Kick-off: laser welding robot with twin wire feed

We are starting a six-axis fibre laser welding robot with two wire feeds, delivered with a fixture table. The buyers are small fabrication shops that weld stainless parts in short batches. They have a single-phase supply, a shop crane and no robot specialist, and they lose too much time on hand welding and grinding. We plan 300 a year.

What it must do:
- Reach 1,430 mm from the main vertical axis to the wrist centre. Carry 6 kg at the tool flange, including the welding head and everything on it.
- Weld with the nozzle plumb anywhere in the middle 500 x 500 mm of the table, on parts up to 100 mm tall. The table is bought: 1,000 mm square, 750 mm high.
- Turn at least 150 degrees to either side, for a second job.
- Main axes at 150 deg/s, wrist axes at 400 deg/s. Repeat within 0.1 mm.
- Feed two 1.0 mm wires from EN ISO 544 S300 spools (300 x 103 mm, 51 mm bore). Allow 200 N at each spool and 150 N for the feeding gear.
- Take the laser from a QBH fibre: 50 µm core, 0.08 rad half-angle, never bent tighter than 100 mm. Spot 0.25 mm or less, wobble 4 mm wide. Cooling water comes at 3 bar, argon at 0.5 bar.
- Carry a 10 inch monitor with a 75 mm square mount where the welder can see it.

Limits:
- 220 V single-phase, 4 kW. Controller, laser and chiller stand in their own cabinets.
- The bare arm weighs 250 kg at most, for the shop's crane.
- It keeps its taught positions when switched off, and while the owner services whatever keeps them.
- If control fails at full speed, the three main axes stop mechanically, and no major part is scrapped.
- Welding shop air: fume, spatter, 5 to 40 °C.

Factory cost target: 14,000 euros without the cabinets. Processes and suppliers are open.

---

Getting the wrist over the table

I start from the table, because it fixes the shoulder's height. I stand its near edge 750 mm ahead of the main axis, so the far corners of the welding zone lie √(1,500² + 250²) = 1,521 mm out. With the nozzle plumb, the focus sits 402 mm below the wrist centre and 194 mm ahead of it. On a 100 mm part the wrist therefore works 750 + 100 + 402 = 1,252 mm above the floor.

The links are 160 mm from the main axis to the shoulder, 580 for the lower arm, and a forearm whose wrist lies 660 ahead of the elbow axis and 200 above it. Stretched, that is 160 + 580 + √(660² + 200²) = 1,430 mm. The 200 mm offset leaves room for the two barrels at the elbow, 150 and 196 mm across, which need 173 mm between axes.

Bolted to the floor, the shoulder would be 485 mm high and the focus would reach only 1,366 mm out. On a riser of 470 mm the same arm reaches 1,589 mm. A welded steel riser is far cheaper than longer links, so I take it. Its foot is anchored to the floor on a 430 mm square.

Where the wire rides

The feeder should be near the head, since soft conduits buckle and drag when long. On top of the elbow it needs conduits of only about 1.2 m. The spools are another matter. I estimate the parts beyond the elbow axis at 606 N: elbow 211, feeder 150, forearm 147, wrist 39, head 59. With the forearm about 50 degrees down they load J3 with some 180 N m. J2 then holds 180 + 606 × 0.58 + 206 × 0.29 = 591 N m. Two full spools on the elbow add 400 × 0.58 = 232 N m, and 823 is over J2's 780. So the spools hang on a steel frame behind the turret, turn with J1 only, and send their wire to the feeder through long liners.

With 591 of 780 N m used, J2 needs no balancer. A parallel linkage would take J3's drive and the forearm's moment off J2, but J2 can carry both, and the extra links and bearings cost money. I keep an open chain with a single-sided lower arm.

Six drives

J1 and J2 use the same 2 kW servo motor at 105:1. It gives 9.55 × 105 × 0.8 = 802 N m, so the reducers set the limits: 490 N m on J1 and 780 on J2. J1 works against inertia, about 88 kg m² at full stretch by my estimate; its 1,200 N m peak brings it to 175 deg/s in 0.22 s. The harness has to rise through J1, so its reducer is hollow and the motor stands beside it on a 26 to 84 tooth gear pair. The pair's 0.1 mm backlash costs 0.1 / 84 / 32.5 × 1,430 = 0.05 mm at the wrist.

J3 has a 1 kW motor at 105:1, rated 245 N m against 180. J4's 400 W motor drives a hollow reducer by belt, 54:1 in all, rated 50 N m against about 20.

For the wrist I take the head's centre of mass 100 mm ahead of the flange and 100 mm off its axis. J5 holds 59 × 0.233 = 14 N m plus about 2 for the wrist itself, and is rated 25. J6 holds 5.9 N m and is rated 16. A J6 motor in line behind its reducer would need 46 + 100 mm, where the wrist housing has 133 mm behind that reducer's output face. Both 200 W motors therefore lie across the forearm's root. J5 is driven by one belt. J6 takes two belts, an idler, a cross shaft on the J5 axis and a pair of mitre gears. J6 then moves when J5 does, which the controller must correct.

Castings, and pins that bend

At 300 a year the cost target rules out dies for the large links, and milling them from solid wastes most of the block. They are cored sand castings with at least 1 degree of draft and about 3 mm of stock on machined faces. The base is grey iron. The turret is ductile iron: it turns close to its own axis, so weight costs little there, and it has to take the blow of the stops. Lower arm, elbow, forearm and wrist are A356, aged to T6 by the foundry, because their weight lands on J2 and J3. The dished covers are sand cast too, the flat ones are laser-cut sheet, and shafts, pulleys and seats are turned. One motor plate serves J4, J5 and J6.

A rigid stop would pass a full-speed overrun into the castings. J1 and J2 meet 24 mm pins of soft S355 instead, under urethane sleeves. A pin yields fully at 24³ / 6 × 345 = 795 N m and hardens to about 1,000. J1's 410 J is then used up in 0.41 rad of bending. The pin is driven out through its socket's floor and renewed. J3 meets a urethane-faced steel collar.

J2's rear stop acts early. With J3 fully raised, the feeder would strike the spool frame once J2 leaned back some 30 degrees. J2 therefore works to 15 degrees back, and a long land on the lower arm meets the rear pin at 17. The bending pin gives about 5 more, which makes 22, and with J3 on its own stop the feeder then still clears the frame by some 40 mm. Welding loses nothing: at the near edge of the zone J2 still leans 2 degrees forward.

The head

The fibre spreads 0.08 rad each way, so a 50 mm collimator makes a beam 8 mm across. A 200 mm focusing lens gives 50 µm × 200 / 50 = 0.2 mm; a 300 mm lens would give 0.3 and miss the target. Two bought galvanometer scanners steer the beam, and the 8 mm nozzle tip passes a wobble of 5. The body is milled 6061, pocketed 40 and 61 mm deep out of 66, because the payload leaves nothing to spare.

Lines that must bend

The arm's harness, 33 mm over its sleeve, passes acetal bushes of 35 mm bore. J1's 170 degrees spread over about half a metre, some 350 degrees a metre, which calls for torsion-rated cable. The wrist motors' leads pass through J4's bore.

Fibre, water, argon and head leads share a 42 mm sleeve outside the arm. It crosses a saddle on the elbow, where the fibre bends at 100 + 2 + 21 = 123 mm. At the head it ends in a clamp on an aluminium mast, in line with the fibre plug, so that the plug takes no pull.

Building and serving it

The base, J1 reducer and turret are joined first, set on two 12 mm dowels and bolted to the riser. The dowels bring the arm back to its taught seams after a refit. J2 and the lower arm follow, then the elbow, forearm and wrist. Each belt goes on slack and is tensioned by sliding a plate or the idler seat. Harness, covers, wire gear and head come last. Two lithium cells behind a hatch in the base keep the encoders' turn counts; each has its own diode, so the owner changes one at a time.

Against the brief

- Reach: met, 1,430 mm.
- Payload: missed. The drives hold 6 kg, but I estimate the head alone at 5.9 kg, and the hose pack's hanging share needs only 0.1 kg to take it over. The monitor, 0.8 kg, must move from the head to a place on the elbow in the welder's sight, which leaves 6 - (5.9 - 0.8) = 0.9 kg for the pack and costs J2 a little of its spare torque. Whether the pack keeps within that is to be tested. Still to be worked out are a stand there that clears the feeder's lids and the hose pack, the way of the monitor's two leads, and a foot for the mast, which shares the monitor's stand.
- Welding zone: met, 1,589 mm of reach against 1,521.
- Turning: the bare arm makes 170 degrees each way. The hose pack's floor loop is to be tested.
- Speeds: allowed by the ratios, to be tested under load. J1 and J2 at 175 deg/s need 3,063 rpm of 4,000; J3 at 210 needs 3,675 of 6,000; J4 and J5 at 450 and J6 at 630 need at most 4,800 of 6,000.
- Repeatability: to be tested.
- Wire: the S300 spools are met by their hubs; feeding through the long liners is to be tested. The feeder's 150 N is in the sums above; the spool frame is to be load-tested.
- Spot: met, 0.2 mm by the lenses' ratio. Wobble: the nozzle passes 5 mm; the scanners' stroke is to be tested. QBH fibre: met, its socket is fitted. Fibre bend: 123 mm on the saddle, free loops to be tested. Water and argon flow: to be tested.
- Monitor: its mount stays 75 mm square; the welder's view of it on the elbow is to be tested.
- Supply: open. The motors add up to 5.8 kW, so the controller must hold their joint draw under 4 kW. That cap, and what it costs in acceleration, is to be worked out before release, then tested.
- Bare arm: to be weighed. Similar arms weigh about 170 kg, under 250.
- Positions kept: by the two cells; to be tested with one of them out.
- Fume, spatter and 5 to 40 °C: to be tested.
- Mechanical stops: to be tested. First I have to work out the blow with the motor still driving, which bends the pins further and eats into the feeder's 40 mm. J1's pin stands in the base, whose grey iron is brittle, and J3's collar on a cast aluminium lug that no pin spares. If the sums show a crack, the base must be ductile iron too, or J3 must get a bending pin. J2's early rear stop keeps the feeder off the spool frame. A bent pin must be replaced.
- Cost: not costed, so the 14,000 euros stay open until every part is priced. Sand castings, the riser, shared motors and laser-cut sheet serve it.

I accept some limits. With pack and conduits on, the controller holds J5 to ±100 degrees, J6 and J4 + J6 to ±120, and J4 above -60. J2 leans back only 15 degrees, so the arm folds back little. The pack has no retractor. Most screw holes, such as those in the riser's foot, are drawn with unbroken edges.

I have yet to draw the monitor's new place: the model that follows lacks it, and I won't release it until it is in.

design.py (build123d, millimetres) builds the pieces and their assembly, and ends with product, the parts list, where each made piece names the folder of its shop programs. Part 1 of 6:

FILE: design.py
"""Six-axis fibre laser welding robot, 1,430 mm reach and 6 kg, with twin wire feeder, at its fixture table."""

import math
from bisect import bisect
from collections import defaultdict
from functools import cache
from itertools import accumulate
from typing import NamedTuple

from build123d import *


# ---------------------------------------------------------------- axes and pose
RISER_H = 470
J2_AHEAD, J2_HIGH = 160, 485
ARM_L, ELBOW_RISE, FORE_L, FLANGE_L = 580, 200, 660, 110
Q1, Q2, Q3, Q4, Q5, Q6 = -4.5, 36, -4, 3, 33, -7  # from the zero marks: arm upright, forearm level
HEAD_TILT = 65  # the nozzle is plumb when the flange points this far below level

BASE = Pos(0, 0, RISER_H) * Rot(0, 0, -90)  # in every link x points ahead (in the lower arm, up along it) and y to the robot's left
TURRET = BASE * Rot(0, 0, Q1)
ARM = TURRET * Pos(J2_AHEAD, 0, J2_HIGH) * Rot(0, Q2 - 90, 0)
ELBOW = ARM * Pos(ARM_L, 0, 0) * Rot(0, 90 + Q3, 0)
FORE = ELBOW * Pos(0, 0, ELBOW_RISE) * Rot(Q4, 0, 0)
WRIST = FORE * Pos(FORE_L, 0, 0) * Rot(0, Q5, 0)
FLANGE = WRIST * Pos(FLANGE_L, 0, 0) * Rot(Q6, 0, 0)
HEAD = FLANGE * Rot(0, -HEAD_TILT, 0)

# ---------------------------------------------------------------- shop standards
STOCK, DRAFT, LEAD_IN, PLAY = 3, 1, 0.5, 0.03  # machining stock and draft of castings; chamfer; clearance of a spigot
PITCH = {3: 0.5, 4: 0.7, 5: 0.8, 6: 1, 8: 1.25, 10: 1.5, 12: 1.75, 16: 2}
CLEARANCE = {3: 3.4, 4: 4.5, 5: 5.5, 6: 6.6, 8: 9, 10: 11, 12: 13.5, 16: 17.5}
CAP_HEAD = {3: 5.5, 4: 7, 5: 8.5, 6: 10, 8: 13, 10: 16, 12: 18, 16: 24}  # ISO 4762
HEX_KEY = {3: 2.5, 4: 3, 5: 4, 6: 5, 8: 6, 10: 8, 12: 10, 16: 14}
CLINCH = {4: (5.4, 7.9), 5: (6.4, 8.7)}  # self-clinching nuts: shank and body
TIGHT = 0.01  # interference of a bearing's turning ring, and clearance of its standing ring
END_PLAY, FLOAT = 0.15, 1  # room along the axis: of a pair of bearings, and of a lone one whose shaft is located by its reducer
KEYS = {14: (5, 2), 19: (6, 2.5), 22: (6, 2.5), 34: (5, 2)}  # DIN 6885: shaft, then the key's width and how far it stands out; the hollow 34 takes a small key
BEARINGS = {6800: (10, 19, 5, 12.9), 6802: (15, 24, 5, 17.9), 6807: (35, 47, 7, 38.8)}  # bore, outside, width, inner ring
WAYS = {"+X": (1, 0, 0), "-X": (-1, 0, 0), "+Y": (0, 1, 0), "-Y": (0, -1, 0), "+Z": (0, 0, 1), "-Z": (0, 0, -1)}
HERE, CUT = Location(), Mode.SUBTRACT
UP = (Align.CENTER, Align.CENTER, Align.MIN)


def on(way, x=0, y=0, z=0):
    """A place whose own z points that way."""
    return Plane((x, y, z), x_dir=(0, 0, 1) if way[1] == "X" else (1, 0, 0), z_dir=WAYS[way]).location


def xyz(v):
    return [round(c, 4) for c in v]


def polar(r, angle):
    return r * math.cos(math.radians(angle)), r * math.sin(math.radians(angle))


def ring(pcd, count, start=0, at=HERE):
    return [at * Pos(*polar(pcd / 2, start + 360 * k / count)) for k in range(count)]


def radial(axis, r, angle, z):
    """A place on a round face about the axis' z; its own z points outward."""
    return axis * Rot(0, 0, angle) * on("+X", r, 0, z)


def grid(dx, dy, at=HERE):
    return [at * Pos(sx * dx / 2, sy * dy / 2) for sx in (-1, 1) for sy in (-1, 1)]


class Bolts(NamedTuple):
    """Screws of one size: each seat is the face under a head, and grip is what lies between it and the thread."""

    size: int
    length: int
    grip: float
    seats: list

    def at(self, *frames):
        return self._replace(seats=[frame * seat for frame in frames for seat in self.seats])


# ---------------------------------------------------------------- bought drives
class Motor(NamedTuple):
    """AC servo: flange on z = 0, shaft toward -z, plugs toward +y."""

    frame: int
    length: int
    pilot: int
    pilot_h: int
    pcd: int
    screw: int
    screw_l: int
    flange: int
    shaft: int
    shaft_l: int
    stator: int  # outside of the laminations
    rotor: int  # over the magnets
    stack: tuple  # where laminations and magnets begin and end
    heads: int  # the winding stands out so far at each end

    @property
    def bolts(self):
        return Bolts(self.screw, self.screw_l, self.flange, ring(self.pcd, 4, 45, Pos(0, 0, self.flange)))

    @property
    def centre_tap(self):
        return Bolts(6, 13, 0, [on("-Z", z=-self.shaft_l)] * (self.shaft > 14))

    def plug(self, k):
        """Middle of the power and brake socket (0) or of the encoder socket (1); both open along x."""
        return Pos(0, round(self.frame * (0.5, 0.38)[k]) + self.socket / 2, round(self.length * (0.62, 0.88)[k]))

    @property
    def socket(self):
        return 20 if self.frame > 100 else 10


class Reducer(NamedTuple):
    """Output face on z = 0, input toward +z. A strain wave unit's nose holds its input shaft's bearing and seal."""

    out_d: int
    body_d: int
    flange_d: int
    length: int
    flange: tuple
    case_bolts: Bolts
    out_bolts: Bolts
    in_d: int
    bore: int
    in_top: int
    dowel: Location | None = None
    shaft_end: int = 0
    nose: float = 0
    pin: Location | None = None

    @property
    def draw_bolt(self):
        """Holds the keyed input on the motor's shaft; its key reaches it through the arm's grease hole."""
        return Bolts(6, self.shaft_end + 7, self.shaft_end - 6, [on("-Z", z=6)])


# The 130 and 80 frames hold the arm up all day, shut and uncooled: their rated 9.55 and 3.18 N m ask under 16 kPa of the air gap.
MOTOR_130 = Motor(130, 185, 110, 5, 145, 8, 25, 13, 22, 55, 120, 76, (24, 92), 9)
MOTOR_80 = Motor(80, 142, 70, 3, 90, 6, 16, 7, 19, 35, 74, 49, (18, 72), 5)  # 1 kW
MOTOR_60L = Motor(60, 119, 50, 3, 70, 4, 12, 8, 14, 30, 54, 32, (15, 59), 5)  # 400 W
MOTOR_60 = MOTOR_60L._replace(length=100, stator=48, rotor=27, stack=(19, 46), heads=6)  # 200 W
AIR_GAP = 0.5

RV1 = Reducer(150, 182, 222, 68, (25, 50), Bolts(10, 40, 25, ring(204, 8, 22.5, on("-Z", z=25))), Bolts(10, 35, 18, ring(120, 9, 0, on("-Z", z=-18))), 76, 48, 75, Pos(*polar(60, 20)))
RV2 = Reducer(140, 160, 204, 65, (22, 47), Bolts(8, 40, 25, ring(184, 16, 11.25, on("-Z", z=22))), Bolts(10, 40, 22, ring(110, 12, 15, on("-Z", z=-22))), 40, 22, 66, Pos(36, 0), 33)
RV3 = Reducer(105, 124, 145, 60, (20, 42), Bolts(6, 35, 22, ring(134, 12, 15, on("-Z", z=20))), Bolts(8, 30, 16, ring(80, 8, 22.5, on("-Z", z=-16))), 32, 19, 61, Pos(24, 0), 43)
RV4 = Reducer(96, 110, 146, 50, (14, 34), Bolts(6, 30, 20, ring(130, 8, 22.5, on("-Z", z=14))), Bolts(6, 60, 50, ring(78, 6, 30, Pos(0, 0, 50))), 58, 31, 53, Pos(39, 0))
WAVE5 = Reducer(52, 62, 79, 28, (13, 26), Bolts(4, 20, 13, ring(71, 8, 22.5, Pos(0, 0, 26))), Bolts(6, 16, 8, ring(32, 8, 0, on("-Z", z=-8))), 14, 0, 52, nose=37.5, pin=Pos(*polar(19.5, 22.5)))
WAVE6 = Reducer(54, 56, 80, 46, (10, 20), Bolts(4, 20, 10, ring(70, 6, 0, on("-Z", z=10))), Bolts(5, 16, 7, ring(32, 6, 0, on("-Z", z=-7))), 12, 0, 82, nose=66.5, pin=Pos(*polar(16, 30)))
NOSE_D, NOSE_BEARING, NOSE_SEAL, HUB_BEARING = 36, (15, 28, 7), (15, 28, 4), (10, 19, 5)  # bore, outside and width
RATIO = {"J1": 32.5, "J2": 105, "J3": 105, "J4": 27, "J5": 80, "J6": 50}
SPIGOT_PLAY = 0.12  # of a reducer in its seats
DOWEL_D, DOWEL_L, RECESS = 6, 16, 3  # each output is clocked by a dowel and centred in a recess
DOWEL_HOLE, IRON_DOWEL_HOLE = 5.98, 5.99  # grey iron bears less stretch than aluminium
PIN_D, PIN_L, PIN_TIGHT, PIN_SLIP, PIN_DEPTH = 4, 10, 3.98, 4.02, 6  # the small dowels from J5 to the head, and their holes
WAVE_PIN_OUT = 4  # J5's and J6's are pressed into the bare link on the bench and slip into the unit, so that no press bears on its bearings
WAVE_PILOT_PLAY = 0.06  # J5's pilot and dowel enter the wrist at once: room for the scatter of their distance
STOP_D, STOP_H, OVERRUN = 30, 22, 2  # the buffers of J2 and J3 are met squarely, so many degrees past the range
# J1 and J2 stop on soft steel pins in deep sockets. A pin bends at 1,000 N m, so it takes a full-speed overrun (410 J on J1, 320 J on J2)
# in some 20 degrees of its own and 5 of the axis, at 30 to 45 kN. It is then driven out through its socket's floor and renewed
STOP_PIN_D, STOP_PIN_TIGHT, SOCKET_FLOOR, DRIFT_D = 24, 0.035, 8, 8  # the pins are ground to s6
BUFFER_BORE, BUFFER_L = 23.4, 20  # the urethane sleeve is stretched over the pin
J1_STOP_PIN, J2_STOP_PIN = (40, 50), (33, 37)  # length in the socket, and out of it
STOP_BOLT = Bolts(12, 30, STOP_H - 12, [Pos(0, 0, STOP_H - 12)])
J1_RANGE, J2_RANGE, J3_RANGE = (-170, 170), (-15, 150), (-90, 80)  # with J3 raised and J2 at -30, the feeder would strike the spool frame
VENT_D, MARK_D = 6, 3  # a grease outlet's passage; the dot that stands opposite a zero mark

# ---------------------------------------------------------------- riser and base
RISER_PLATE, RISER_FACED, RISER_TOP, RISER_FOOT, RISER_TUBE, RISER_WALL = 20, 19, 380, 500, 250, 8  # the top is faced after welding
ANCHORS = Bolts(16, 60, RISER_PLATE, grid(430, 430, Pos(0, 0, RISER_PLATE)))
FOOT_W, FOOT_H, DRUM_D, DRUM_H, DRUM_WALL = 370, 20, 340, 198, 11
BOX_BACK, BOX_W, BOX_H, BOX_WALL = -300, 280, 165, 14
DECK_UNDER, DECK_TOP, DECK_Z = 132, 145, 150
FOOT_SEAT, SPOT_FACE = 18, 28
FOOT_BOLTS = Bolts(16, 40, FOOT_SEAT, grid(320, 320, Pos(0, 0, FOOT_SEAT)))
FOOT_PINS, FOOT_PIN_D, FOOT_PIN_L = [Pos(125, y) for y in (-160, 160)], 12, 24  # two dowels bring the robot back to its taught seams after a refit
FOOT_PIN_TIGHT, FOOT_PIN_SLIP = FOOT_PIN_D - 0.02, FOOT_PIN_D + 0.02
J1_REDUCER = Pos(0, 0, DECK_Z)
TUBE_D, TUBE_BORE, TUBE_L = 45, 39, 136
J1_TUBE = Pos(0, 0, DECK_UNDER)
BUSH_BORE, BUSH_H, TRUNK_D = 35, 5, 33  # a flared bush in each end of the tube keeps the sleeved harness off the steel
TUBE_BUSHES = [on("-Z", z=-5), Pos(0, 0, TUBE_L)]
TUBE_BOLTS = Bolts(5, 12, 5, ring(62, 3, 0, on("-Z", z=-5)))
PANEL_T, PANEL_H = 2, 160
PANEL = on("-X", BOX_BACK, 0, BOX_H / 2)  # its x is up, its y to the left
PANEL_BOLTS = Bolts(5, 12, PANEL_T, [Pos(u, v, PANEL_T) for u in (-55, 0, 55) for v in (-131, 131)])
POWER_PITCH, SIGNAL_PITCH = 130, 83  # Han 24B and Han 10B bulkhead housings
SOCKETS = [(Pos(30, -50, PANEL_T), POWER_PITCH), (Pos(-30, -62, PANEL_T), SIGNAL_PITCH)]
SOCKET_BOLTS = Bolts(4, 10, 5, [seat for place, pitch in SOCKETS for seat in grid(32, pitch, place * Pos(0, 0, 5))])
J1_INLET, NIPPLE = on("-Z", *polar(48, 140), DECK_UNDER), Pos(-22, 8, PANEL_T)  # J1's grease rises through the reducer
HATCH, HATCH_L, HATCH_W = Pos(0, 75, PANEL_T), 132, 98  # the battery's cover
HATCH_BOLTS = Bolts(4, 10, PANEL_T, grid(120, 70, Pos(0, 0, PANEL_T)))
BOARD_L, BOARD_W, BOARD_T, STANDOFF_L = 100, 80, 1.6, 10
BOARD_HOLES = [(sx * 45, sy * 35) for sx in (-1, 1) for sy in (-1, 1)]
BOARD = on("-Z", z=PANEL_T - STANDOFF_L)
BOARD_BOLTS = Bolts(3, 8, BOARD_T, [Pos(x, y, BOARD_T) for x, y in BOARD_HOLES])
CELLS, BATTERY_PLUGS = [(-10, y) for y in (-18, 18)], [(40, 10 * k - 25) for k in range(6)]
EARTH_BOLT = Bolts(5, 6, 1, [on("-Z", -45, -2, -1)])
BASE_EARTH = Bolts(5, 10, 1, [on("-Z", -60, 0, DECK_UNDER - 1)])
BASE_CLIP, BASE_CLIP_FOOT = Pos(-135, -12, DECK_UNDER), 90
BASE_CLIP_BOLT = Bolts(5, 20, DECK_TOP - DECK_UNDER, [Pos(0, 0, DECK_TOP - DECK_UNDER)])
J1_STOP_R, LUG_R, LUG_W = 191, 200, 28
J1_STOP = Pos(-J1_STOP_R, 0, BOX_H)
BASE_DOT = on("+X", 166.7, 0, DRUM_H - 11)

# ---------------------------------------------------------------- turret
SKIRT_Z, LIP_H, LIP_D, DOME_D, DOME_Z, DOME_R = 200, 17, 346, 332, 272, 22
DOME_WALL = 9  # the lip is cored out to the same wall, except behind the stop lug
BARREL_D, BARREL_LEFT, PEDESTAL_RIGHT, PEDESTAL_LEFT, PEDESTAL_WALL, RIB_T = 208, 40, -78, 50, 10, 12
PEDESTAL = [(-42, 215, 6), (130, 215, 6), (142, 300, 60), (196, 420, 12), (160, 500, 12), (68, 528, 12), (-42, 345, 60)]
PEDESTAL_ROOM = [(-30, 268, 8), (128, 268, 8), (132, 302, 70), (160, 368, 8), (82, 390, 30), (42, 462, 8), (-30, 340, 40)]
FRONT_RIB = [(100, 212, 4), (158, 212, 4), (226, 425, 12), (180, 460, 12), (100, 400, 4)]
MODULE, PINION_TEETH, GEAR_TEETH, BACKLASH = 2, 26, 84, 0.05  # the backlash comes off each gear
GEAR_Z, GEAR_W, GEAR_ROOF, PINION_ROOM, PINION_FLOOR = 222, 20, 247, 64, 214
J1_CENTRES = MODULE * (PINION_TEETH + GEAR_TEETH) / 2
J1_MOTOR = Pos(-J1_CENTRES, 0, DOME_Z + 2)
GEAR_BOLTS = Bolts(5, 20, 9, ring(62, 6, 0, Pos(0, 0, RV1.in_top + 9)))
J1_SEAL = (TUBE_D, 62, 8)
J2_FACE = -100
J2_REDUCER = on("+Y", J2_AHEAD, J2_FACE, J2_HIGH)
J2_MOTOR = on("+Y", J2_AHEAD, -12, J2_HIGH)
MOTOR_WELL = 178
GLAND_BORE, SLEEVE_D = 34, 30
GLAND_BOLTS = Bolts(4, 10, 5, ring(52, 4, 45, Pos(0, 0, 5)))
TURRET_GLAND = on("-Y", 35, PEDESTAL_RIGHT, 312)
HAND_HOLE, COVER_RIM, TURRET_COVER_T = [(0, 298, 16), (114, 298, 16), (114, 378, 26), (20, 378, 20), (0, 344, 20)], 13, 3  # opens the harness' room to hand and eye
TURRET_COVER = on("+Y", 0, PEDESTAL_LEFT)
TURRET_COVER_BOLTS = Bolts(4, 10, TURRET_COVER_T, [Pos(x, -z, TURRET_COVER_T) for x, z in ((16, 291), (98, 291), (121, 345), (60, 385), (-7, 335))])
TURRET_GROMMET = on("+Y", 40, PEDESTAL_LEFT + TURRET_COVER_T, 324)
TURRET_CLIP, TURRET_CLIP_FOOT = on("-Y", 82, PEDESTAL_RIGHT + PEDESTAL_WALL, 362), 60  # J1's twist spreads over the half metre from the base's clip to this one
TURRET_CLIP_BOLT = Bolts(5, 16, PEDESTAL_WALL, [Pos(0, 0, PEDESTAL_WALL)])
J2_STOP_R, J2_STOP_LEADS = 126, (95, 40)  # each pin stands so many degrees past the arm's last place
J2_STOPS = [on("-Y", J2_AHEAD + x, PEDESTAL_RIGHT, J2_HIGH + z) for x, z in (polar(J2_STOP_R, 90 - end - s * lead) for s, end, lead in zip((-1, 1), J2_RANGE, J2_STOP_LEADS))]
J1_PLUG = Pos(0, 75, DOME_Z + 2)
J1_PAD = [(-182, 236, 6), (-38, 236, 6), (-38, DOME_Z + 6, 4), (-182, DOME_Z + 6, 4)]
LUG_DOT = on("+X", LUG_R, 0, SKIRT_Z + 9)
POINTER_BOLTS = Bolts(3, 8, 2, [Pos(u, 0, 2) for u in (0, 9)])
FRAME_Y, FRAME_T, FRAME_BACK = 196, 5, -315
FRAME_PAD = [(-42, 222, 8), (22, 222, 8), (22, 258, 8), (-42, 258, 8)]
FRAME_BOLTS = Bolts(8, 20, FRAME_T, [on(way, x, s * (FRAME_Y + FRAME_T), 238) for way, s in (("-Y", -1), ("+Y", 1)) for x in (-28, 8)])
FRAME_SIDE = [(24, 220, 6), (24, 265, 20), (-110, 420, 30), (-290, 520, 0), (-400, 520, 0), (-400, 330, 0), (-290, 330, 0), (-70, 220, 20)]
FRAME_LINE = [(30, -FRAME_Y), (FRAME_BACK, -FRAME_Y), (FRAME_BACK, FRAME_Y), (30, FRAME_Y)]
SPOOL_X, SPOOL_Z, SPOOL_D, SPOOL_W, HOOD_D, HOOD_W, COIL_D = -150, 357, 300, 103, 316, 116, 226
SPOOL_BORE, HUB_D, DRIVE_PIN, HUB_END = 51, 50.2, Pos(0, 44.5), 36 + SPOOL_W  # EN ISO 544 S300
SPOOLS = [on(way, SPOOL_X, s * (FRAME_Y + FRAME_T), SPOOL_Z) for way, s in (("-Y", -1), ("+Y", 1))]
SPINDLE_BOLTS = Bolts(6, 16, FRAME_T + 2, ring(50, 3, 90, on("-Z", z=-FRAME_T)))
BAR_W, BAR_L, BAR_Z, LINER_Y = 30, 670, 475, 280
BAR = Pos(FRAME_BACK - FRAME_T - BAR_W / 2, 0, BAR_Z)
BAR_BOLTS = Bolts(6, 16, FRAME_T, [on("+X", BAR_W / 2 + FRAME_T, y) for y in (-140, 140)])
BAR_PORTS = [Pos(0, y, BAR_W / 2) for y in (-LINER_Y, LINER_Y)]

# ---------------------------------------------------------------- lower arm
J3_FACE = -140
ARM_ROWS = [(-103, -160, -108, -103, 103, 5, 0), (10, -172, -108, -103, 103, 5, 0), (100, -196, -120, -88, 88, 4.5, 0), (200, -213, -146, -68, 68, 4, 0),
            (300, -221, -161, -58, 58, 4, 0), (400, -222, -161, -58, 58, 4.5, 0), (490, -220, -152, -68, 68, 5, 0), (570, -198, -145, -81, 81, 5.5, 0), (662, -194, -145, -81, 81, 5.5, 0)]
# The wall is 12 to 20 thick round the windows, which holds their edges under 55 MPa at J1's peak torque.
ARM_ROOM = [(55, -172, -136, -62, 62, 3, 0), (110, -185, -134, -70, 70, 3.2, 0), (200, -202, -154, -56, 56, 3, 0), (300, -203, -170, -45, 45, 2.4, 0),
            (400, -209, -169, -43, 43, 2.4, 0), (470, -207, -166, -36, 36, 2.4, 0), (505, -200, -167, -30, 30, 2.4, 0)]
ARM_LOW = on("+Y", 0, J2_FACE)
ARM_TOP = on("+Y", ARM_L, J3_FACE)
ARM_HUBS = [(ARM_LOW, RV2, 196, 140, 125, 30), (ARM_TOP, RV3, 152, 104, -112, 24)]  # place, reducer, hub and recess diameters, reach and radius of the cable window
ARM_CLIPS, ARM_CLIP_BORE, ARM_CLIP_FOOT = [on("+Y", 190, -157), on("+Y", 405, -170)], 25, 22
ARM_CLIP_BOLT = Bolts(5, 12, 6, [Pos(0, 0, 6)])
ARM_EARTH = Bolts(5, 10, 1, [ARM_LOW * on("-Z", 30, -18, -RV2.out_bolts.grip - 1)])
LAND_R, LAND_ENDS = 140, [s * (lead - OVERRUN - math.degrees(math.asin(STOP_D / 2 / J2_STOP_R))) for s, lead in zip((-1, 1), J2_STOP_LEADS)]  # its radial flanks meet J2's buffers
J3_STOP_R, J3_STOP_AT, J3_STOP_Y = 99, 160, -103  # J3's buffer stands on a lug
J3_BUFFER = on("+Y", ARM_L + polar(J3_STOP_R, J3_STOP_AT)[0], J3_STOP_Y, polar(J3_STOP_R, J3_STOP_AT)[1])
J3_LUG, J3_LUG_Z = [(ARM_L + x, y, 3) for x, y in ((-108, -162), (-79, -162), (-79, J3_STOP_Y + STOCK), (-108, J3_STOP_Y + STOCK))], (-16, 50)
J3_LUG_END = [(x, y, 10) for x, y in ((-20, -22), (20, -22), (20, 56), (-20, 56))]
ARM_COVER, ARM_COVER_T, ARM_COVER_SIZE, ARM_WINDOW = on("-Y", 315, -224), 3, (200, 72), (68, 32)
ARM_COVER_BOLTS = Bolts(4, 10, ARM_COVER_T, grid(150, 44, Pos(0, 0, ARM_COVER_T)))
PACK_SIZE, PACK_CLIP_FOOT = 42, 33
PACK_CLIP = on("-Z", -25, 6, ARM_COVER_T) * Rot(0, 0, -20)  # on the arm's cover; the hose pack slides in it
PACK_CLIP_BOLT = Bolts(5, 10, ARM_COVER_T, [Pos(0, 0, ARM_COVER_T)])

# ---------------------------------------------------------------- elbow
SEAM_X, J4_BARREL_D, ELBOW_BACK, NECK_Y, SIDE_Y, WEB_X, PAD_Z = 130, 196, -90, 58, 124, -22, 304
NECK = [(-105, 200, 4), (-105, 10, 30), (-40, -40, 10), (60, -30, 10), (122, 58, 14), (122, 200, 4)]
NECK_ROOM = [(-80, 200, 6), (-80, 36, 10), (60, 10, 10), (112, 62, 8), (112, 120, 6), (80, 124, 6), (80, 200, 6)]
SIDE_BOX = [(-48, 88, 22), (64, 88, 14), (94, 258, 16), (-14, 258, 30), (-66, 140, 40)]
SIDE_SCREWS = [(55, 97), (80.5, 246.5), (-4, 247), (-35, 97)]
SIDE_RIM, SIDE_COVER_H, COVER_T = 16, 24, 4
SEAT_STOCK = 1.5  # on the floors of the elbow covers' scallops, which are spot-faced for the screw heads
SIDE_BOLTS = {s: Bolts(5, 20, 10, [on(way, x, s * (SIDE_Y + 10), z) for x, z in SIDE_SCREWS]) for way, s in (("-Y", -1), ("+Y", 1))}
ELBOW_GLAND = on("-Y", 8, -SIDE_Y - SIDE_COVER_H, 134)
ELBOW_CLIP = on("+Y", 22, -SIDE_Y - SIDE_COVER_H, 220) * Rot(0, 0, -50)  # it holds the hose pack ahead of the right lid's swing
ELBOW_CLIP_BOLT = Bolts(5, 10, COVER_T, [Pos(0, 0, COVER_T)])
J3_REDUCER = on("+Y", 0, J3_FACE)
J3_MOTOR = on("+Y", 0, -62) * Rot(0, 0, -90)
J3_MOTOR_FACE = [(-46, -46, 25), (46, -46, 25), (46, 46, 25), (-46, 46, 25)]
J3_BARREL_D, J3_BARREL_END, J3_WELL, CUP_D, CUP_H = 150, NECK_Y + 2, 111, 130, 29
CUP = on("+Y", 0, J3_BARREL_END)
CUP_BOLTS = Bolts(4, 12, 5, ring(121, 4, 45, Pos(0, 0, 5)))
J4_REDUCER = on("-X", SEAM_X + 4, 0, ELBOW_RISE)
J4_HOLDER = on("-X", WEB_X, 0, ELBOW_RISE)
HOLDER_BOLTS = Bolts(4, 12, 4, ring(103, 4, 45, Pos(0, 0, 4)))
QUILL = J4_REDUCER * Pos(0, 0, RV4.in_top)
QUILL_BOLTS = Bolts(4, 12, 5, ring(48, 4, 45, Pos(0, 0, 5)))
QUILL_SEAT, QUILL_L, QUILL_END_D, QUILL_BORE, QUILL_FLAT, QUILL_KEY_Z = 96, 135, 34, 24, 16.5, 124
QUILL_KEY = on("+X", QUILL_END_D / 2 - 3, 0, QUILL_KEY_Z)
SHIELD_D, SHIELD_T, SPACER_L = 104, 3, 30  # it stands between the wrist's leads and J4's pulley and belt, and bears the guard's end
SHIELD = J4_HOLDER * Pos(0, 0, 4 + SPACER_L)
SPACERS = [Pos(*polar(42, angle), 4) for angle in (0, 110, 250)]
SHIELD_BOLTS = Bolts(4, 10, SHIELD_T, [spacer * Pos(0, 0, SHIELD_T - 4) for spacer in SPACERS])
SPACER_TAP = SHIELD_BOLTS._replace(seats=[Pos(0, 0, SPACER_L + SHIELD_T)])
LEAD_CLIP_BORE, LEAD_CLIP_FOOT = 14, 21  # one on each side of J4: its twist spreads over the 440 mm between them
SHIELD_CLIP = on("-Z", 0, -39, SHIELD_T) * Rot(0, 0, 90)
SHIELD_CLIP_BOLT = Bolts(4, 10, SHIELD_T, [Pos(0, 0, SHIELD_T)])
KEYHOLE = (ELBOW_RISE, 72, 85, 48)  # height and radius of the rear opening's two ends
WEB_WINDOW = on("+X", WEB_X, -70, ELBOW_RISE)  # for the wrist's leads
BACK_T, BACK_RIM = 3, 11
BACK_BOLTS = Bolts(4, 12, BACK_T, [on("-X", ELBOW_BACK - BACK_T, y, z) for y, z in ((-45, 264), (45, 264), (-76, 185), (76, 185), (-38, 46), (38, 46))])
BACK_TAPS = BACK_BOLTS._replace(length=14)

# ---------------------------------------------------------------- belts: HTD 5M, 9 wide
BELT_PITCH, BELT_W, BELT_T, PITCH_LINE = 5, 9, 1.7, 0.57
GROOVE_DEPTH, GROOVE_R, GROOVE_FLARE, GROOVE_TIP = 2.2, 1.6, 6, 0.5  # ISO 13050 H5M
HUB_L, CHEEK_T, CHEEK_BORE, TEETH_W = 9.5, 1.5, 22, 11
SMALL, LARGE, J4_TEETH = 20, 25, 40
BELT_TEETH = {"J4": 74, "J5": 188, "J6 motor": 76, "J6 wrist": 100}


def pitch_r(teeth):
    return teeth * BELT_PITCH / (2 * math.pi)


def centres(belt, z1, z2):
    """Distance between two pulleys at which that belt is taut."""
    b = BELT_TEETH[belt] * BELT_PITCH - math.pi * (pitch_r(z1) + pitch_r(z2))
    return (b + math.sqrt(b * b - 8 * (pitch_r(z1) - pitch_r(z2)) ** 2)) / 4


PLATE_T, PLATE_TRAVEL, PLATE_SLOTS = 4, 2, [(-42, -11), (-42, 11), (40, 0)]  # each screw stands between its belt's strands or clear behind them
PLATE = [(-51, -31, 8), (30, -33, 6), (50, -8, 8), (50, 8, 8), (30, 33, 6), (-51, 31, 8)]
PLATE_ROOM = [(x + math.copysign(PLATE_TRAVEL, x), y, r) for x, y, r in PLATE]
PLATE_BOLTS = Bolts(4, 12, PLATE_T, [on("-Z", x, y, -PLATE_T) for x, y in PLATE_SLOTS])
MOTOR_WINDOW = [(-34, -34, 6), (34, -34, 6), (34, 42, 6), (-34, 42, 6)]
J4_CENTRES = centres("J4", SMALL, J4_TEETH)
J4_MOTOR = on("+X", WEB_X, 0, ELBOW_RISE - J4_CENTRES) * Rot(0, 0, 180)

# ---------------------------------------------------------------- forearm and wrist
FORK = [(184, -42, 14), (290, -42, 200), (456, -11, 300), (610, -57, 90), (684, -53, 22), (708, -18, 22), (708, 24, 12), (680, 57, 22), (262, 110, 300), (184, 108, 14)]
FORK_Y, FORK_RIM, FORK_COVER_H, SLOT_Y, SLOT_X, FLOOR_Y, SHELF_X, SHELF_Y, BOSS_Y = 78, 11, 15, 47, 395, 54, 548, 68, 38
FORK_SLOT = [(SLOT_X, -SLOT_Y, SLOT_Y), (790, -SLOT_Y, 0), (790, SLOT_Y, 0), (SLOT_X, SLOT_Y, SLOT_Y)]
FORK_SCREWS = [(191, 34), (261, 102), (393, 86.5), (534, 68.5), (688, 37), (690, -32), (612, -48.5), (500, -17), (370, -20), (250, -35)]
FORK_BOLTS = {s: Bolts(4, 16, 7, [on(way, x, s * (FORK_Y + 7), z) for x, z in FORK_SCREWS]) for way, s in (("-Y", -1), ("+Y", 1))}
ROOT_X, ROOT_T = SEAM_X + 1, 19
FORE_ROOT = on("-X", SEAM_X + 4)
GUARD_D, GUARD_BORE, GUARD_L = 22, 18, 195
RING_GROOVE, RING_D, RING_T = 21, 29.4, 1.2  # DIN 983, for a 22 shaft
FORE_CLIP = on("-Y", 315, -SLOT_Y, -10)
FORE_CLIP_BOLT = Bolts(4, 16, FLOOR_Y + 2 - SLOT_Y, [Pos(0, 0, FLOOR_Y + 2 - SLOT_Y)])
J5_AT = Vector(FORE_L, 0) + Vector(*polar(centres("J5", LARGE, SMALL), 172))
IDLER_AT = Vector(FORE_L, 0) + Vector(*polar(centres("J6 wrist", LARGE, SMALL), 170))
J6_AT = IDLER_AT + Vector(*polar(centres("J6 motor", SMALL, SMALL), 173))
J5_MOTOR = on("+Y", J5_AT.X, -FLOOR_Y, J5_AT.Y)
J6_PLATE = on("-Y", J6_AT.X, FLOOR_Y, J6_AT.Y)
J6_MOTOR = J6_PLATE * Rot(0, 0, 180)
IDLER = on("+Y", IDLER_AT.X, FLOOR_Y, IDLER_AT.Y)
IDLER_BOLTS = Bolts(4, 10, PLATE_T, ring(55, 3, 0, Pos(0, 0, PLATE_T)))  # outside the pulley's flange over the whole travel
IDLER_D, IDLER_Z, IDLER_L = 67, 8.5, 23.5
IDLER_END = IDLER_Z + IDLER_L - 2 + END_PLAY  # the washer is screwed down on the stub's end, clear of the bearings
PULLEY_Y = 64
J5_PULLEY_SCREW = radial(HERE, 0, 81, CHEEK_T + TEETH_W / 2)  # sunk in a groove
CHANNEL, CHANNEL_D = on("+X", SLOT_X + 5.5, 0, 4), 40
WRIST_Y, WRIST_R, COLLAR_D, COLLAR_X = 35, 41, 124, (62, 90)
WRIST_SIDE = [(-WRIST_R, -WRIST_R, WRIST_R - 1), (COLLAR_X[0] + 6, -WRIST_R - 4, 4), (COLLAR_X[0] + 6, WRIST_R + 4, 4), (-WRIST_R, WRIST_R, WRIST_R - 1)]
J5_REDUCER = on("-Y", 0, -WRIST_Y)
J6_REDUCER = on("-X", FLANGE_L - 18)
TRUNNION_D, TRUNNION_IN, TRUNNION_JOURNAL, RETAINER_D = 44, 24, 47, 61
TRUNNION_BOLTS = Bolts(4, 12, 6, ring(52, 4, 45, Pos(0, 0, WRIST_Y + 6)))
RETAINER_BOLTS = Bolts(4, 12, 6, ring(70, 4, 45, Pos(0, 0, FLOOR_Y + 6)))
JACKING = Bolts(4, 6, 0, ring(70, 2, 0, Pos(0, 0, FLOOR_Y + 6)))  # threads that draw the retainer off
CROSS_SEAL, OUTER_BEARING_Y = (15, 24, 5), 53
MITRE_MODULE, MITRE_TEETH, MITRE_SCREW_Z, SHIM_T = 1.5, 20, 20, 0.5  # the shim sets the mesh
J6_SEAL, JOURNAL_L = (96, 112, 7), 12
J6_SEAT = [(J6_SEAL[1], J6_SEAL[2]), (J6_SEAL[0] + 3, 11.5), (WAVE6.flange_d + 4, 18), (WAVE6.body_d, 48.5), (NOSE_D + 4, 82)]  # diameter and depth
TOOL_BOLTS = Bolts(4, 12, 5, ring(68, 6, 0, Pos(0, 0, 5)))  # the arm's tool face: six M4, locating bores of 55 and 45
TOOL_TAPS, TOOL_PIN = TOOL_BOLTS._replace(length=14), Pos(0, 34)
ZERO_BOLTS = Bolts(3, 6, 1.5, [Pos(u, 0, 1.5) for u in (-8, 8)])


def on_draft(a, b, y, along=0.5):
    """A place on the wall from corner a to corner b of an outline that is drafted from y = 0; its x runs along the wall."""
    run = Vector(b[0] - a[0], 0, b[1] - a[1])
    out, slope = Vector(run.Z, 0, -run.X).normalized(), math.tan(math.radians(DRAFT))
    return Plane(Vector(a[0], y, a[1]) + run * along - out * abs(y) * slope, x_dir=run, z_dir=out + Vector(0, math.copysign(slope, y), 0)).location


def mark_rib(x, z, r, angle):
    """Outline of the rib that carries a zero pointer on a barrel."""
    corners = [Vector(u, v).rotate(Axis.Z, angle) for u, v in ((r - 12, -11), (r, -11), (r, 11), (r - 12, 11))]
    return [(x + p.X, z + p.Y, 3) for p in corners]


def stop_rib(angle, s):
    """Outline of the elbow's rib that J3's buffer meets at that angle; it lies on the side s of the buffer."""
    flank = (J3_STOP_Y + STOP_H) * math.tan(math.radians(DRAFT))  # what the draft takes off it at the buffer
    corners = [Vector(u, s * (STOP_D / 2 + v)).rotate(Axis.Z, angle) for u, v in ((60, flank), (J3_STOP_R + 8, flank), (J3_STOP_R + 8, 16), (56, 26))]
    return [(p.X, p.Y, 3) for p in corners]


J2_ZERO, J3_ZERO, J5_ZERO = 80, 28, 4.7  # where the marks stand, in degrees above level
J2_RIB, J3_RIB = mark_rib(J2_AHEAD, J2_HIGH, 108, J2_ZERO), mark_rib(0, 0, 80, J3_ZERO)
J2_POINTER = on_draft(*J2_RIB[1:3], -38) * Rot(0, 0, -90)
J3_STOP_RIBS = [stop_rib(J3_STOP_AT + 90 + end + s * OVERRUN, s) for s, end in zip((-1, 1), J3_RANGE)]
J3_POINTER = on_draft(*J3_RIB[1:3], -80) * Rot(0, 0, -90)
J4_MARK = on("-Y", 116, -101, ELBOW_RISE) * Rot(0, 0, 90)
J5_MARKS = [on_draft(*FORK[6:8], -55), on_draft(*FORK[5:7], -66, 0.55)]
ARM_MARK = radial(on("-Y", ARM_L), 81, J3_ZERO - 90, 144) * Rot(0, 0, 90)
ARM_DOT, ROOT_DOT = ARM_LOW * Pos(*polar(112, 90 - J2_ZERO)), on("-Y", ROOT_X + 8, 1 - J4_BARREL_D / 2)
COLLAR_DOT, FLANGE_DOT = radial(on("+X"), COLLAR_D / 2, 90 - J5_ZERO, 76), radial(HERE, J6_SEAL[0] / 2 + 4, 90 - J5_ZERO, -11)
TURRET_VENTS = [(on_draft(J1_PAD[3], J1_PAD[0], -20, 0.4), 54), (radial(on("-Y", J2_AHEAD, 0, J2_HIGH), BARREL_D / 2 - 0.4, 112.5, 24), 52)]  # place and depth
ELBOW_VENTS = [(radial(on("-Y"), J3_BARREL_D / 2 - 1.4, -90, 71), 42)]
WRIST_VENTS = [(on_draft(*WRIST_SIDE[:2], -10, 0.4), 23), (on_draft(WRIST_SIDE[3], WRIST_SIDE[0], -10), 21)]  # inlet and outlet of the mitre gears' room

# ---------------------------------------------------------------- feeder and saddle, on the elbow
DECK_T, SPACER_H, WASHER_T = 6, 25, 1.6
FEED_DECK = [(-235, -80, 12), (92, -80, 8), (92, -42, 8), (128, -30, 14), (128, 30, 14), (92, 42, 8), (92, 80, 8), (-235, 80, 12)]
DECK_BOLTS = Bolts(6, 16, DECK_T, grid(40, 44, Pos(30, 0, PAD_Z + DECK_T)))
FEED_T, FEED_L, FEED_H, RIDGE_Y, RIDGE_T, SPINE_T, ROOF, LID_SIDE, LID_LIP = 2, 280, 210, 54, 3, 6, 72, 178, 25
FEED_LINE = [(-FEED_L / 2, FEED_H), (-FEED_L / 2, 0), (FEED_L / 2, 0), (FEED_L / 2, FEED_H)]
FEEDER = Pos(-145, 0, PAD_Z + DECK_T + SPACER_H)
FEED_BOLTS = Bolts(6, 35, WASHER_T + FEED_T + SPACER_H, grid(150, 120, Pos(0, 0, FEED_T + WASHER_T)))
WIRE_Y, WIRE_Z, CONDUIT_D = 76, 62, 7
FEED_DRIVES = [on("-Y", 20, -SPINE_T / 2, WIRE_Z), on("+Y", -20, SPINE_T / 2, WIRE_Z) * Rot(0, 0, 180)]
KNOB_X, WIRE_PORT_D = -52, 26
FEED_FITTINGS, WIRE_PORTS = ([on(way, s * FEED_L / 2, s * y, WIRE_Z) for way, s in (("+X", 1), ("-X", -1))] for y in (-WIRE_Y, WIRE_Y))  # each wire has a fitting in one end wall and an open port in the other
CASE_BOLTS = Bolts(3, 10, FEED_T, [on(way, s * FEED_L / 2, 0, z) for way, s in (("-X", -1), ("+X", 1)) for z in (31, 86)])
FEED_LEADS = [on("-X", -FEED_L / 2, y, 130) for y in (-40, 40)]
DRIVE_BOLTS = Bolts(5, 10, 4.6, [Pos(x, y, 4.6) for x, y in ((-75, -30), (75, -30), (-75, 95))])
HINGE_X, HINGE_RISE, LEAF_T = 85, 7, 3
FEED_Y = RIDGE_Y + 2 + (ROOF - HINGE_RISE) * math.sqrt(0.5) - FEED_T  # the shut lids lie on the end walls
LID_OPEN, LID_STOP = {-1: 53, 1: 144}, 147
HINGE_BOLTS = Bolts(4, 8, LEAF_T, [Pos(u, 17, LEAF_T - HINGE_RISE) for u in (-14, 14)])
WINDOW_L, WINDOW_H, WINDOW_AT = 130, 52, Pos(-52, 124)  # along the lid's bend, and below it
HANDLE_L, HANDLE_AT = 96, Pos(82, 100)
POST_X, POST_D, POST_WALL, POST_L, POST_FOOT_D, POST_FOOT_T = 98, 28, 2, 238, 72, 5
POST = Pos(POST_X, 0, PAD_Z + DECK_T)
POST_BOLTS = Bolts(5, 10, POST_FOOT_T, ring(54, 4, 45, Pos(0, 0, POST_FOOT_T)))
SADDLE_R, SADDLE_H, SADDLE_W, SADDLE_T, SADDLE_ARC, SADDLE_YAW = 100, 42, 46, 2, 76, 48
SADDLE = POST * Pos(0, 0, POST_FOOT_T + POST_L - math.sqrt(SADDLE_R**2 - POST_D**2 / 4)) * Rot(0, 0, SADDLE_YAW)
STRAP_ANGLES, STRAP_W, STRAP_T = (-12, 12), 8, 1.5  # they tie the hose pack down through notches in the saddle's floor
STRAPS = [Rot(0, angle, 0) for angle in STRAP_ANGLES]

# ---------------------------------------------------------------- laser head; z is plumb, the flange's middle is the origin
TOOL = Rot(0, HEAD_TILT, 0) * on("+X")  # the flange's face; its x points ahead
ADAPTER_T, BRACKET_T, BRACKET_Y, BRACKET_LOW = 12, 10, (-50, 60), -105
ADAPTER_BOLTS = Bolts(6, 20, BRACKET_T, [Pos(x, y, ADAPTER_T + BRACKET_T) for x in (4, -27) for y in (-22, 22)])
ADAPTER_PINS = [on("-Z", x, 0, ADAPTER_T) for x in (-22, 22)]
BODY_X, BODY_Y, BODY_Z = (41, 170), (-26, 81), (-99, -33)
BRACKET_BACK, TOP_LEG_END, TOP_LEG_Y, WEB_Y, BAY_R = BODY_X[0] - BRACKET_T, -38, 32, (2, 10), 8.5  # two legs and a web between them


def on_top_leg(x, depth):
    """The x and z of a point so far below the adapter's face."""
    return x, x * math.tan(math.radians(90 - HEAD_TILT)) - (ADAPTER_T + depth) / math.sin(math.radians(HEAD_TILT))


LEG_END = [(p.X, p.Z) for p in ((TOOL * Pos(TOP_LEG_END, 0, ADAPTER_T + depth)).position for depth in (0, BRACKET_T))]
BRACKET_SIDE = [(*p, 0) for p in ((BODY_X[0], BRACKET_LOW), on_top_leg(BODY_X[0], 0), *LEG_END, (BRACKET_BACK, BRACKET_LOW))]
BRACKET_BAY = [(*p, BAY_R) for p in ((BRACKET_BACK, -120), on_top_leg(BRACKET_BACK, BRACKET_T), on_top_leg(-46, BRACKET_T), (-46, -120))]
KEY_SLOTS, KEY_SLOT = [on("+X", BODY_X[0], y, -68) for y in (-22, 22)], (44, 8)  # a key reaches the adapter's front screws through them

BODY_BOLTS = Bolts(5, 20, BRACKET_T, [on("-X", BRACKET_BACK, y, z) for y in (-8, 52) for z in (-46, -88)])
BODY_PINS = [on("-X", BODY_X[0], y, -67) for y in (-8, 52)]
FIBRE_X, NOZZLE_X, NOZZLE_Y, BEAM_Z, BEAM_D = 100, 148, 54, -66, 20
GALVOS = [on("-Y", FIBRE_X, BODY_Y[0], BEAM_Z), Pos(NOZZLE_X, 0, BODY_Z[0]) * Rot(180, 0, 0)]
GALVO_D, CAP_W, CAP_H, CAP_PAD, CAP_PAD_H = 22, 44, 22, (-13, 13), 3
BODY_POCKET, POCKET_DEPTH = [(58, -14, 11), (83, -14, 11), (83, 22, 4), (122, 22, 11), (122, 74, 11), (58, 74, 11)], 40  # keeps the head under the payload
DEEP_POCKET, DEEP_DEPTH = [(58, 22, 11), (108, 22, 11), (108, 74, 11), (58, 74, 11)], 61
BEAM_STOPS, BEAM_STOP_D, BEAM_STOP_L = [on("+X", BODY_X[1], 0, BEAM_Z), on("+Y", NOZZLE_X, BODY_Y[1], BEAM_Z)], 22, 9  # they close the cross bores behind the mirrors
CAPS = [galvo * Rot(0, 0, angle) for galvo, angle in zip(GALVOS, (180, -90))]
CAP_LEAD, LEAD_HOLE = on("-X", -CAP_W / 2, 0, 12), 7
CAP_BOLTS = Bolts(3, 25, CAP_H - 3.5, grid(35, 35, Pos(0, 0, CAP_H - 3.5)))
GALVO_BOLTS = Bolts(3, 8, 3, [Pos(u, 0, 3) for u in (-15, 15)])
BLOCK_W, BLOCK_H, LENS_D, PORT_D, PORT_PITCH = 40, 50, 26, 24, 1.5
BLOCKS = [Pos(FIBRE_X, 0, BODY_Z[1]), Pos(NOZZLE_X, NOZZLE_Y, BODY_Z[1])]
# The fibre has a 50 um core and spreads 0.08 rad at most: the beam is 8 across in a way of 14 or more, and the spot 0.2.
LENS_H, COLLIMATOR_F, FOCUS_F, PLUG_TOP, NIPPLES = 6, 50, 200, 165, (105, 128)
MIRROR_T = 2  # each mirror's face lies on the crossing of its bores
BLOCK_BOLTS = Bolts(4, 50, 43, grid(30, 30, Pos(0, 0, 43)))
FILTER_COVER, FILTER_SIZE, FILTER_T = on("+X", BLOCK_W / 2), (26, 20), 2  # on the camera's block; its lower edge stands on the body
FILTER_BOLT = Bolts(3, 6, FILTER_T, [Pos(20, 0, FILTER_T)])
CELL_SCREW = on("-X", -4.95 - LENS_D / 2, 0, 3)
FOCUS = on("-Z", NOZZLE_X, NOZZLE_Y, BODY_Z[0])
MIRROR_KEY = ((-15, -8), 3, 4)  # reach, width and depth of the key that clocks the fold mirror
CORD, SEAL_GROOVE, PORT_SEAL, DRAWER_SEAL = 1.5, (2, 1.15), 32, 18  # O-rings: cord, width and depth of its groove, inside diameters
FOCUS_L, FOCUS_W, FOCUS_H, DRAWER_Z, DRAWER_W, DRAWER_H, APERTURE = 44, 50, 56, 20, 32, 10, 17
DRAWER_MOUTH, DRAWER_PIN = on("+X", FOCUS_L / 2, 0, DRAWER_Z), Pos(-10, 12)  # the pin lets the drawer home one way up only
FOCUS_BOLTS = Bolts(4, 50, 43, grid(34, 40, Pos(0, 0, 43)))
DRAWER_BOLT = Bolts(3, 10, 4, [on("+X", FOCUS_L / 2 + 4, 0, DRAWER_Z - 10)])
NOZZLE_D, NOZZLE_L, TIP_THREAD, TIP_L, TIP_BORE = 28, 82, 14, 38, 8  # the bore passes a wobble of 5
NOZZLE_SEAM = (NOZZLE_D - 1, NOZZLE_L - 18, 1.1)  # diameter, place and width of the groove above its ring
DISPLAY = on("+X", BODY_X[1], 6, BEAM_Z)
DISPLAY_BOLTS = Bolts(3, 8, 3, grid(38, 54, Pos(0, 0, 3)))
WATER_X, WATER_Z, WATER_D = 118, -50, 5  # the water passes between the galvos, the fold mirror and the focus block
WATER, WATER_PLUG = [Pos(WATER_X, y, BODY_Z[1]) for y in (36, 70)], on("+Y", WATER_X, BODY_Y[1], WATER_Z)
WATER_L = BODY_Y[1] - WATER[0].position.Y + 3
MONITOR_W, MONITOR_H, MONITOR_T, STAND_T, STAND_R, PANE_ROOM = 226, 184, 30, 5, 8, 1.2
MONITOR = on("+X", BODY_X[1] + STAND_T + 2, 22, 88)
MAST_W, MAST_D, MAST_WALL, MAST_L = 30, 20, 2, 255  # a box tube on the stand's foot takes the hose pack's pull off the fibre plug
MAST = Pos(145, 0, BODY_Z[1] + STAND_T)
HEAD_CLIP_W, HEAD_CLIP_FOOT = 20, MAST.position.X - MAST_W / 2 - FIBRE_X  # the clamp is in line with the plug
MAST_CLIP = on("+X", -MAST_W / 2, 0, MAST_L - 12)
HEAD_CLIP = MAST * MAST_CLIP
HEAD_CLIP_BOLTS, KEY_HOLE = Bolts(4, 8, MAST_WALL, [Pos(u, 0, MAST_WALL) for u in (-6, 6)]), 8
STAND_LINE = [(126, BODY_Z[1]), (MONITOR.position.X, BODY_Z[1]), (MONITOR.position.X, 135)]
VESA_BOLTS = Bolts(4, 10, STAND_T, grid(75, 75, on("-Z", z=-STAND_T)))  # VESA 75
STAND_BOLTS = Bolts(4, 12, STAND_T, grid(24, 35, MAST))
GUIDE_T = 8
GUIDE_ARM = [(128, -84, 5), (128, -250, 8), (146, -250, 8), (146, -110, 20), (166, -84, 5), (166, -48, 5), (128, -48, 5)]
GUIDE_BOLTS = Bolts(4, 16, GUIDE_T, [on("+Y", 133 + u, BODY_Y[1] + GUIDE_T, z) for u, z in ((0, -54), (28, -79))])
GUIDE = on("+Y", 137, BODY_Y[1] + GUIDE_T, -240)
GUIDE_BOLT = Bolts(5, 20, 14, [Pos(0, 0, 14)])
SPOT, WIRE_ENTRY, STICK_OUT = Vector(NOZZLE_X, NOZZLE_Y, BODY_Z[0] - LENS_H / 2 - FOCUS_F), Vector(158, 126, -224), 10
WIRE_TIP = SPOT + (WIRE_ENTRY - SPOT).normalized() * STICK_OUT  # the guide ends clear of the beam
LAMP = on("+X", BODY_X[0], -40, -30)
LAMP_BOLT = Bolts(5, 16, BRACKET_T, [on("-Z", z=-BRACKET_T)])
GOOSENECK, NECK_BEND, NECK_PITCH = [(53, -40, -30), (76, -40, -30), (66, -120, 8), (92, -146, 8), (128, -100, -52), (180, -48, -102), (192, -38, -156)], 16, 6

# ---------------------------------------------------------------- table
TABLE_W, TABLE_H, TABLE_APRON, TABLE_T, TABLE_PITCH, TABLE_HOLE = 1000, 750, 200, 22, 100, 28
TABLE = Pos(0, -1250, TABLE_H)
PENDANT = TABLE * Pos(-370, 235) * Rot(0, 0, 13)


# ================================================================ features
def disc(d, z0, z1, at=HERE, mode=Mode.ADD):
    with Locations(*(place * Pos(0, 0, z0) for place in (at if isinstance(at, list) else [at]))):
        Cylinder(d / 2, z1 - z0, align=UP, mode=mode)


def block(x, y, z, at=HERE, mode=Mode.ADD, r=0):
    """A box between three pairs of sizes; r rounds its edges along z."""
    prism([(x[0], y[0], r), (x[1], y[0], r), (x[1], y[1], r), (x[0], y[1], r)], *z, at=at, mode=mode)


def spin(points, at=HERE, mode=Mode.ADD):
    """Revolves a closed profile of (diameter, z)."""
    with BuildSketch(Plane.XZ) as profile:
        Polygon(*[(d / 2, z) for d, z in points], align=None)
    solid = revolve(profile.sketch, Axis.Z, mode=Mode.PRIVATE)
    with Locations(*(at if isinstance(at, list) else [at])):
        add(solid, mode=mode)


def turned(z0, outside, inside=(), c=LEAD_IN, at=HERE):
    """A stepped round piece from z0 up. Each step is (diameter, z at its end); outer corners are chamfered."""
    def stairs(steps):
        return [p for (d, z), start in zip(steps, [z0] + [z for _, z in steps]) for p in (Vector(d / 2, start), Vector(d / 2, z))]

    corners, points = stairs(outside) + stairs(inside or [(0, outside[-1][1])])[::-1], []
    for before, p, after in zip(corners[-1:] + corners, corners, corners[1:] + corners[:1]):
        a, b = p - before, after - p
        broken = p.X > 0 and a.cross(b).Z > 0 and min(a.length, b.length) > 2.2 * c > 0
        points += [p - a.normalized() * c, p + b.normalized() * c] if broken else [p]
    spin([(2 * p.X, p.Y) for p in points], at)


def seat(at, *steps, above=0):
    """A stepped bore into the face at; each step is (diameter, depth) and has its lead-in."""
    points, top = [(0, above)] + [(steps[0][0] + 2 * LEAD_IN, above)] * bool(above), 0
    for d, depth in steps:
        points += [(d + 2 * LEAD_IN, -top), (d, -top - LEAD_IN), (d, -depth)]
        top = depth
    spin(points + [(0, -top)], at, CUT)


def outline(corners, inset=0):
    """A sketch through corners (x, y, radius), drawn inset from them."""
    points = [Vector(x, y) for x, y, _ in corners]
    if sum(p.cross(q).Z for p, q in zip(points, points[1:] + points[:1])) < 0:
        points, corners = points[::-1], corners[::-1]
    arcs = []
    for before, p, after, (_, _, r) in zip(points[-1:] + points, points, points[1:] + points[:1], corners):
        a, b = (p - before).normalized(), (after - p).normalized()
        turn = math.atan2(a.cross(b).Z, a.dot(b))
        p += Vector(-a.Y - b.Y, a.X + b.X) * inset / (1 + a.dot(b))
        r = max(r - math.copysign(1, turn) * inset, 4) if inset else r
        arcs.append((p - a * r * math.tan(abs(turn) / 2), p + b * r * math.tan(abs(turn) / 2), a))
    with BuildSketch() as sketch:
        with BuildLine():
            for (start, end, way), (onward, _, _) in zip(arcs, arcs[1:] + arcs[:1]):
                if (end - start).length > 1e-6:
                    TangentArc(start, end, tangent=way)
                if (onward - end).length > 1e-6:
                    Line(end, onward)
        make_face()
    return sketch.sketch


def two_circles(a, ra, b, rb):
    """A sketch round two circles, as a belt lies."""
    a, b = Vector(a), Vector(b)
    way, lean = (b - a).normalized(), math.degrees(math.acos((ra - rb) / (b - a).length))
    left, right = way.rotate(Axis.Z, lean), way.rotate(Axis.Z, -lean)
    with BuildSketch() as sketch:
        with BuildLine():
            ThreePointArc(a + left * ra, a - way * ra, a + right * ra)
            Line(a + right * ra, b + right * rb)
            ThreePointArc(b + right * rb, b + way * rb, b + left * rb)
            Line(b + left * rb, a + left * ra)
        make_face()
    return sketch.sketch


def stadium(length, width):
    with BuildSketch() as sketch:
        SlotOverall(length, width)
    return sketch.sketch


def sector(r0, r1, middle, half):
    """A sketch between two radii, half so many degrees to each side of the middle."""
    with BuildSketch() as sketch:
        with BuildLine():
            ends = [[polar(r, middle + a * half) for a in (-1, 0, 1)] for r in (r0, r1)]
            ThreePointArc(*ends[0])
            ThreePointArc(*ends[1])
            Line(ends[0][0], ends[1][0])
            Line(ends[0][2], ends[1][2])
        make_face()
    return sketch.sketch


def prism(shape, z0, z1, at=HERE, mode=Mode.ADD, draft=0, inset=0, edge=0):
    """Extrudes corners or a sketch from z0 to z1, narrowing by draft; edge rounds the far rim."""
    face = (outline(shape, inset) if isinstance(shape, list) else shape).faces()[0].moved(Pos(0, 0, z0))
    face = face if face.normal_at().Z * (z1 - z0) > 0 else -face
    solid = extrude(face, abs(z1 - z0), taper=draft, mode=Mode.PRIVATE).solid()
    if edge:
        solid = solid.fillet(edge, solid.edges().group_by(Axis.Z)[-1 if z1 > z0 else 0])
    with Locations(*(at if isinstance(at, list) else [at])):
        add(solid, mode=mode)


def slab(shape, y0, y1, **words):
    """The same for an outline in x and z, from y0 to y1."""
    prism(shape, -y0, -y1, at=on("-Y"), **words)


def drafted(corners, right, left, **words):
    """An outline in x and z that is drawn both ways from the parting y = 0."""
    for y in (right, left):
        slab(corners, 0, y, draft=DRAFT, **words)


def wedge(z0, z1, at=HERE, reach=400):
    """Trims the piece to z0 and z1, with draft toward both ends of the place's y."""
    drop = reach * math.tan(math.radians(DRAFT))
    corners = [(z0, 0, 0), (z0 + drop, -reach, 0), (z1 - drop, -reach, 0), (z1, 0, 0), (z1 - drop, reach, 0), (z0 + drop, reach, 0)]
    prism(corners, -2 * reach, 2 * reach, at=at * Rot(0, -90, 0), mode=Mode.INTERSECT)


def clear(bolts, sink=0):
    """Clearance holes; sink is the depth of a counterbore above the seats."""
    d, head = CLEARANCE[bolts.size], CAP_HEAD[bolts.size] + 1
    spin([(0, -bolts.grip), (d, -bolts.grip), (d, 0)] + ([(head, 0), (head, sink), (0, sink)] if sink else [(0, 0)]), bolts.seats, CUT)
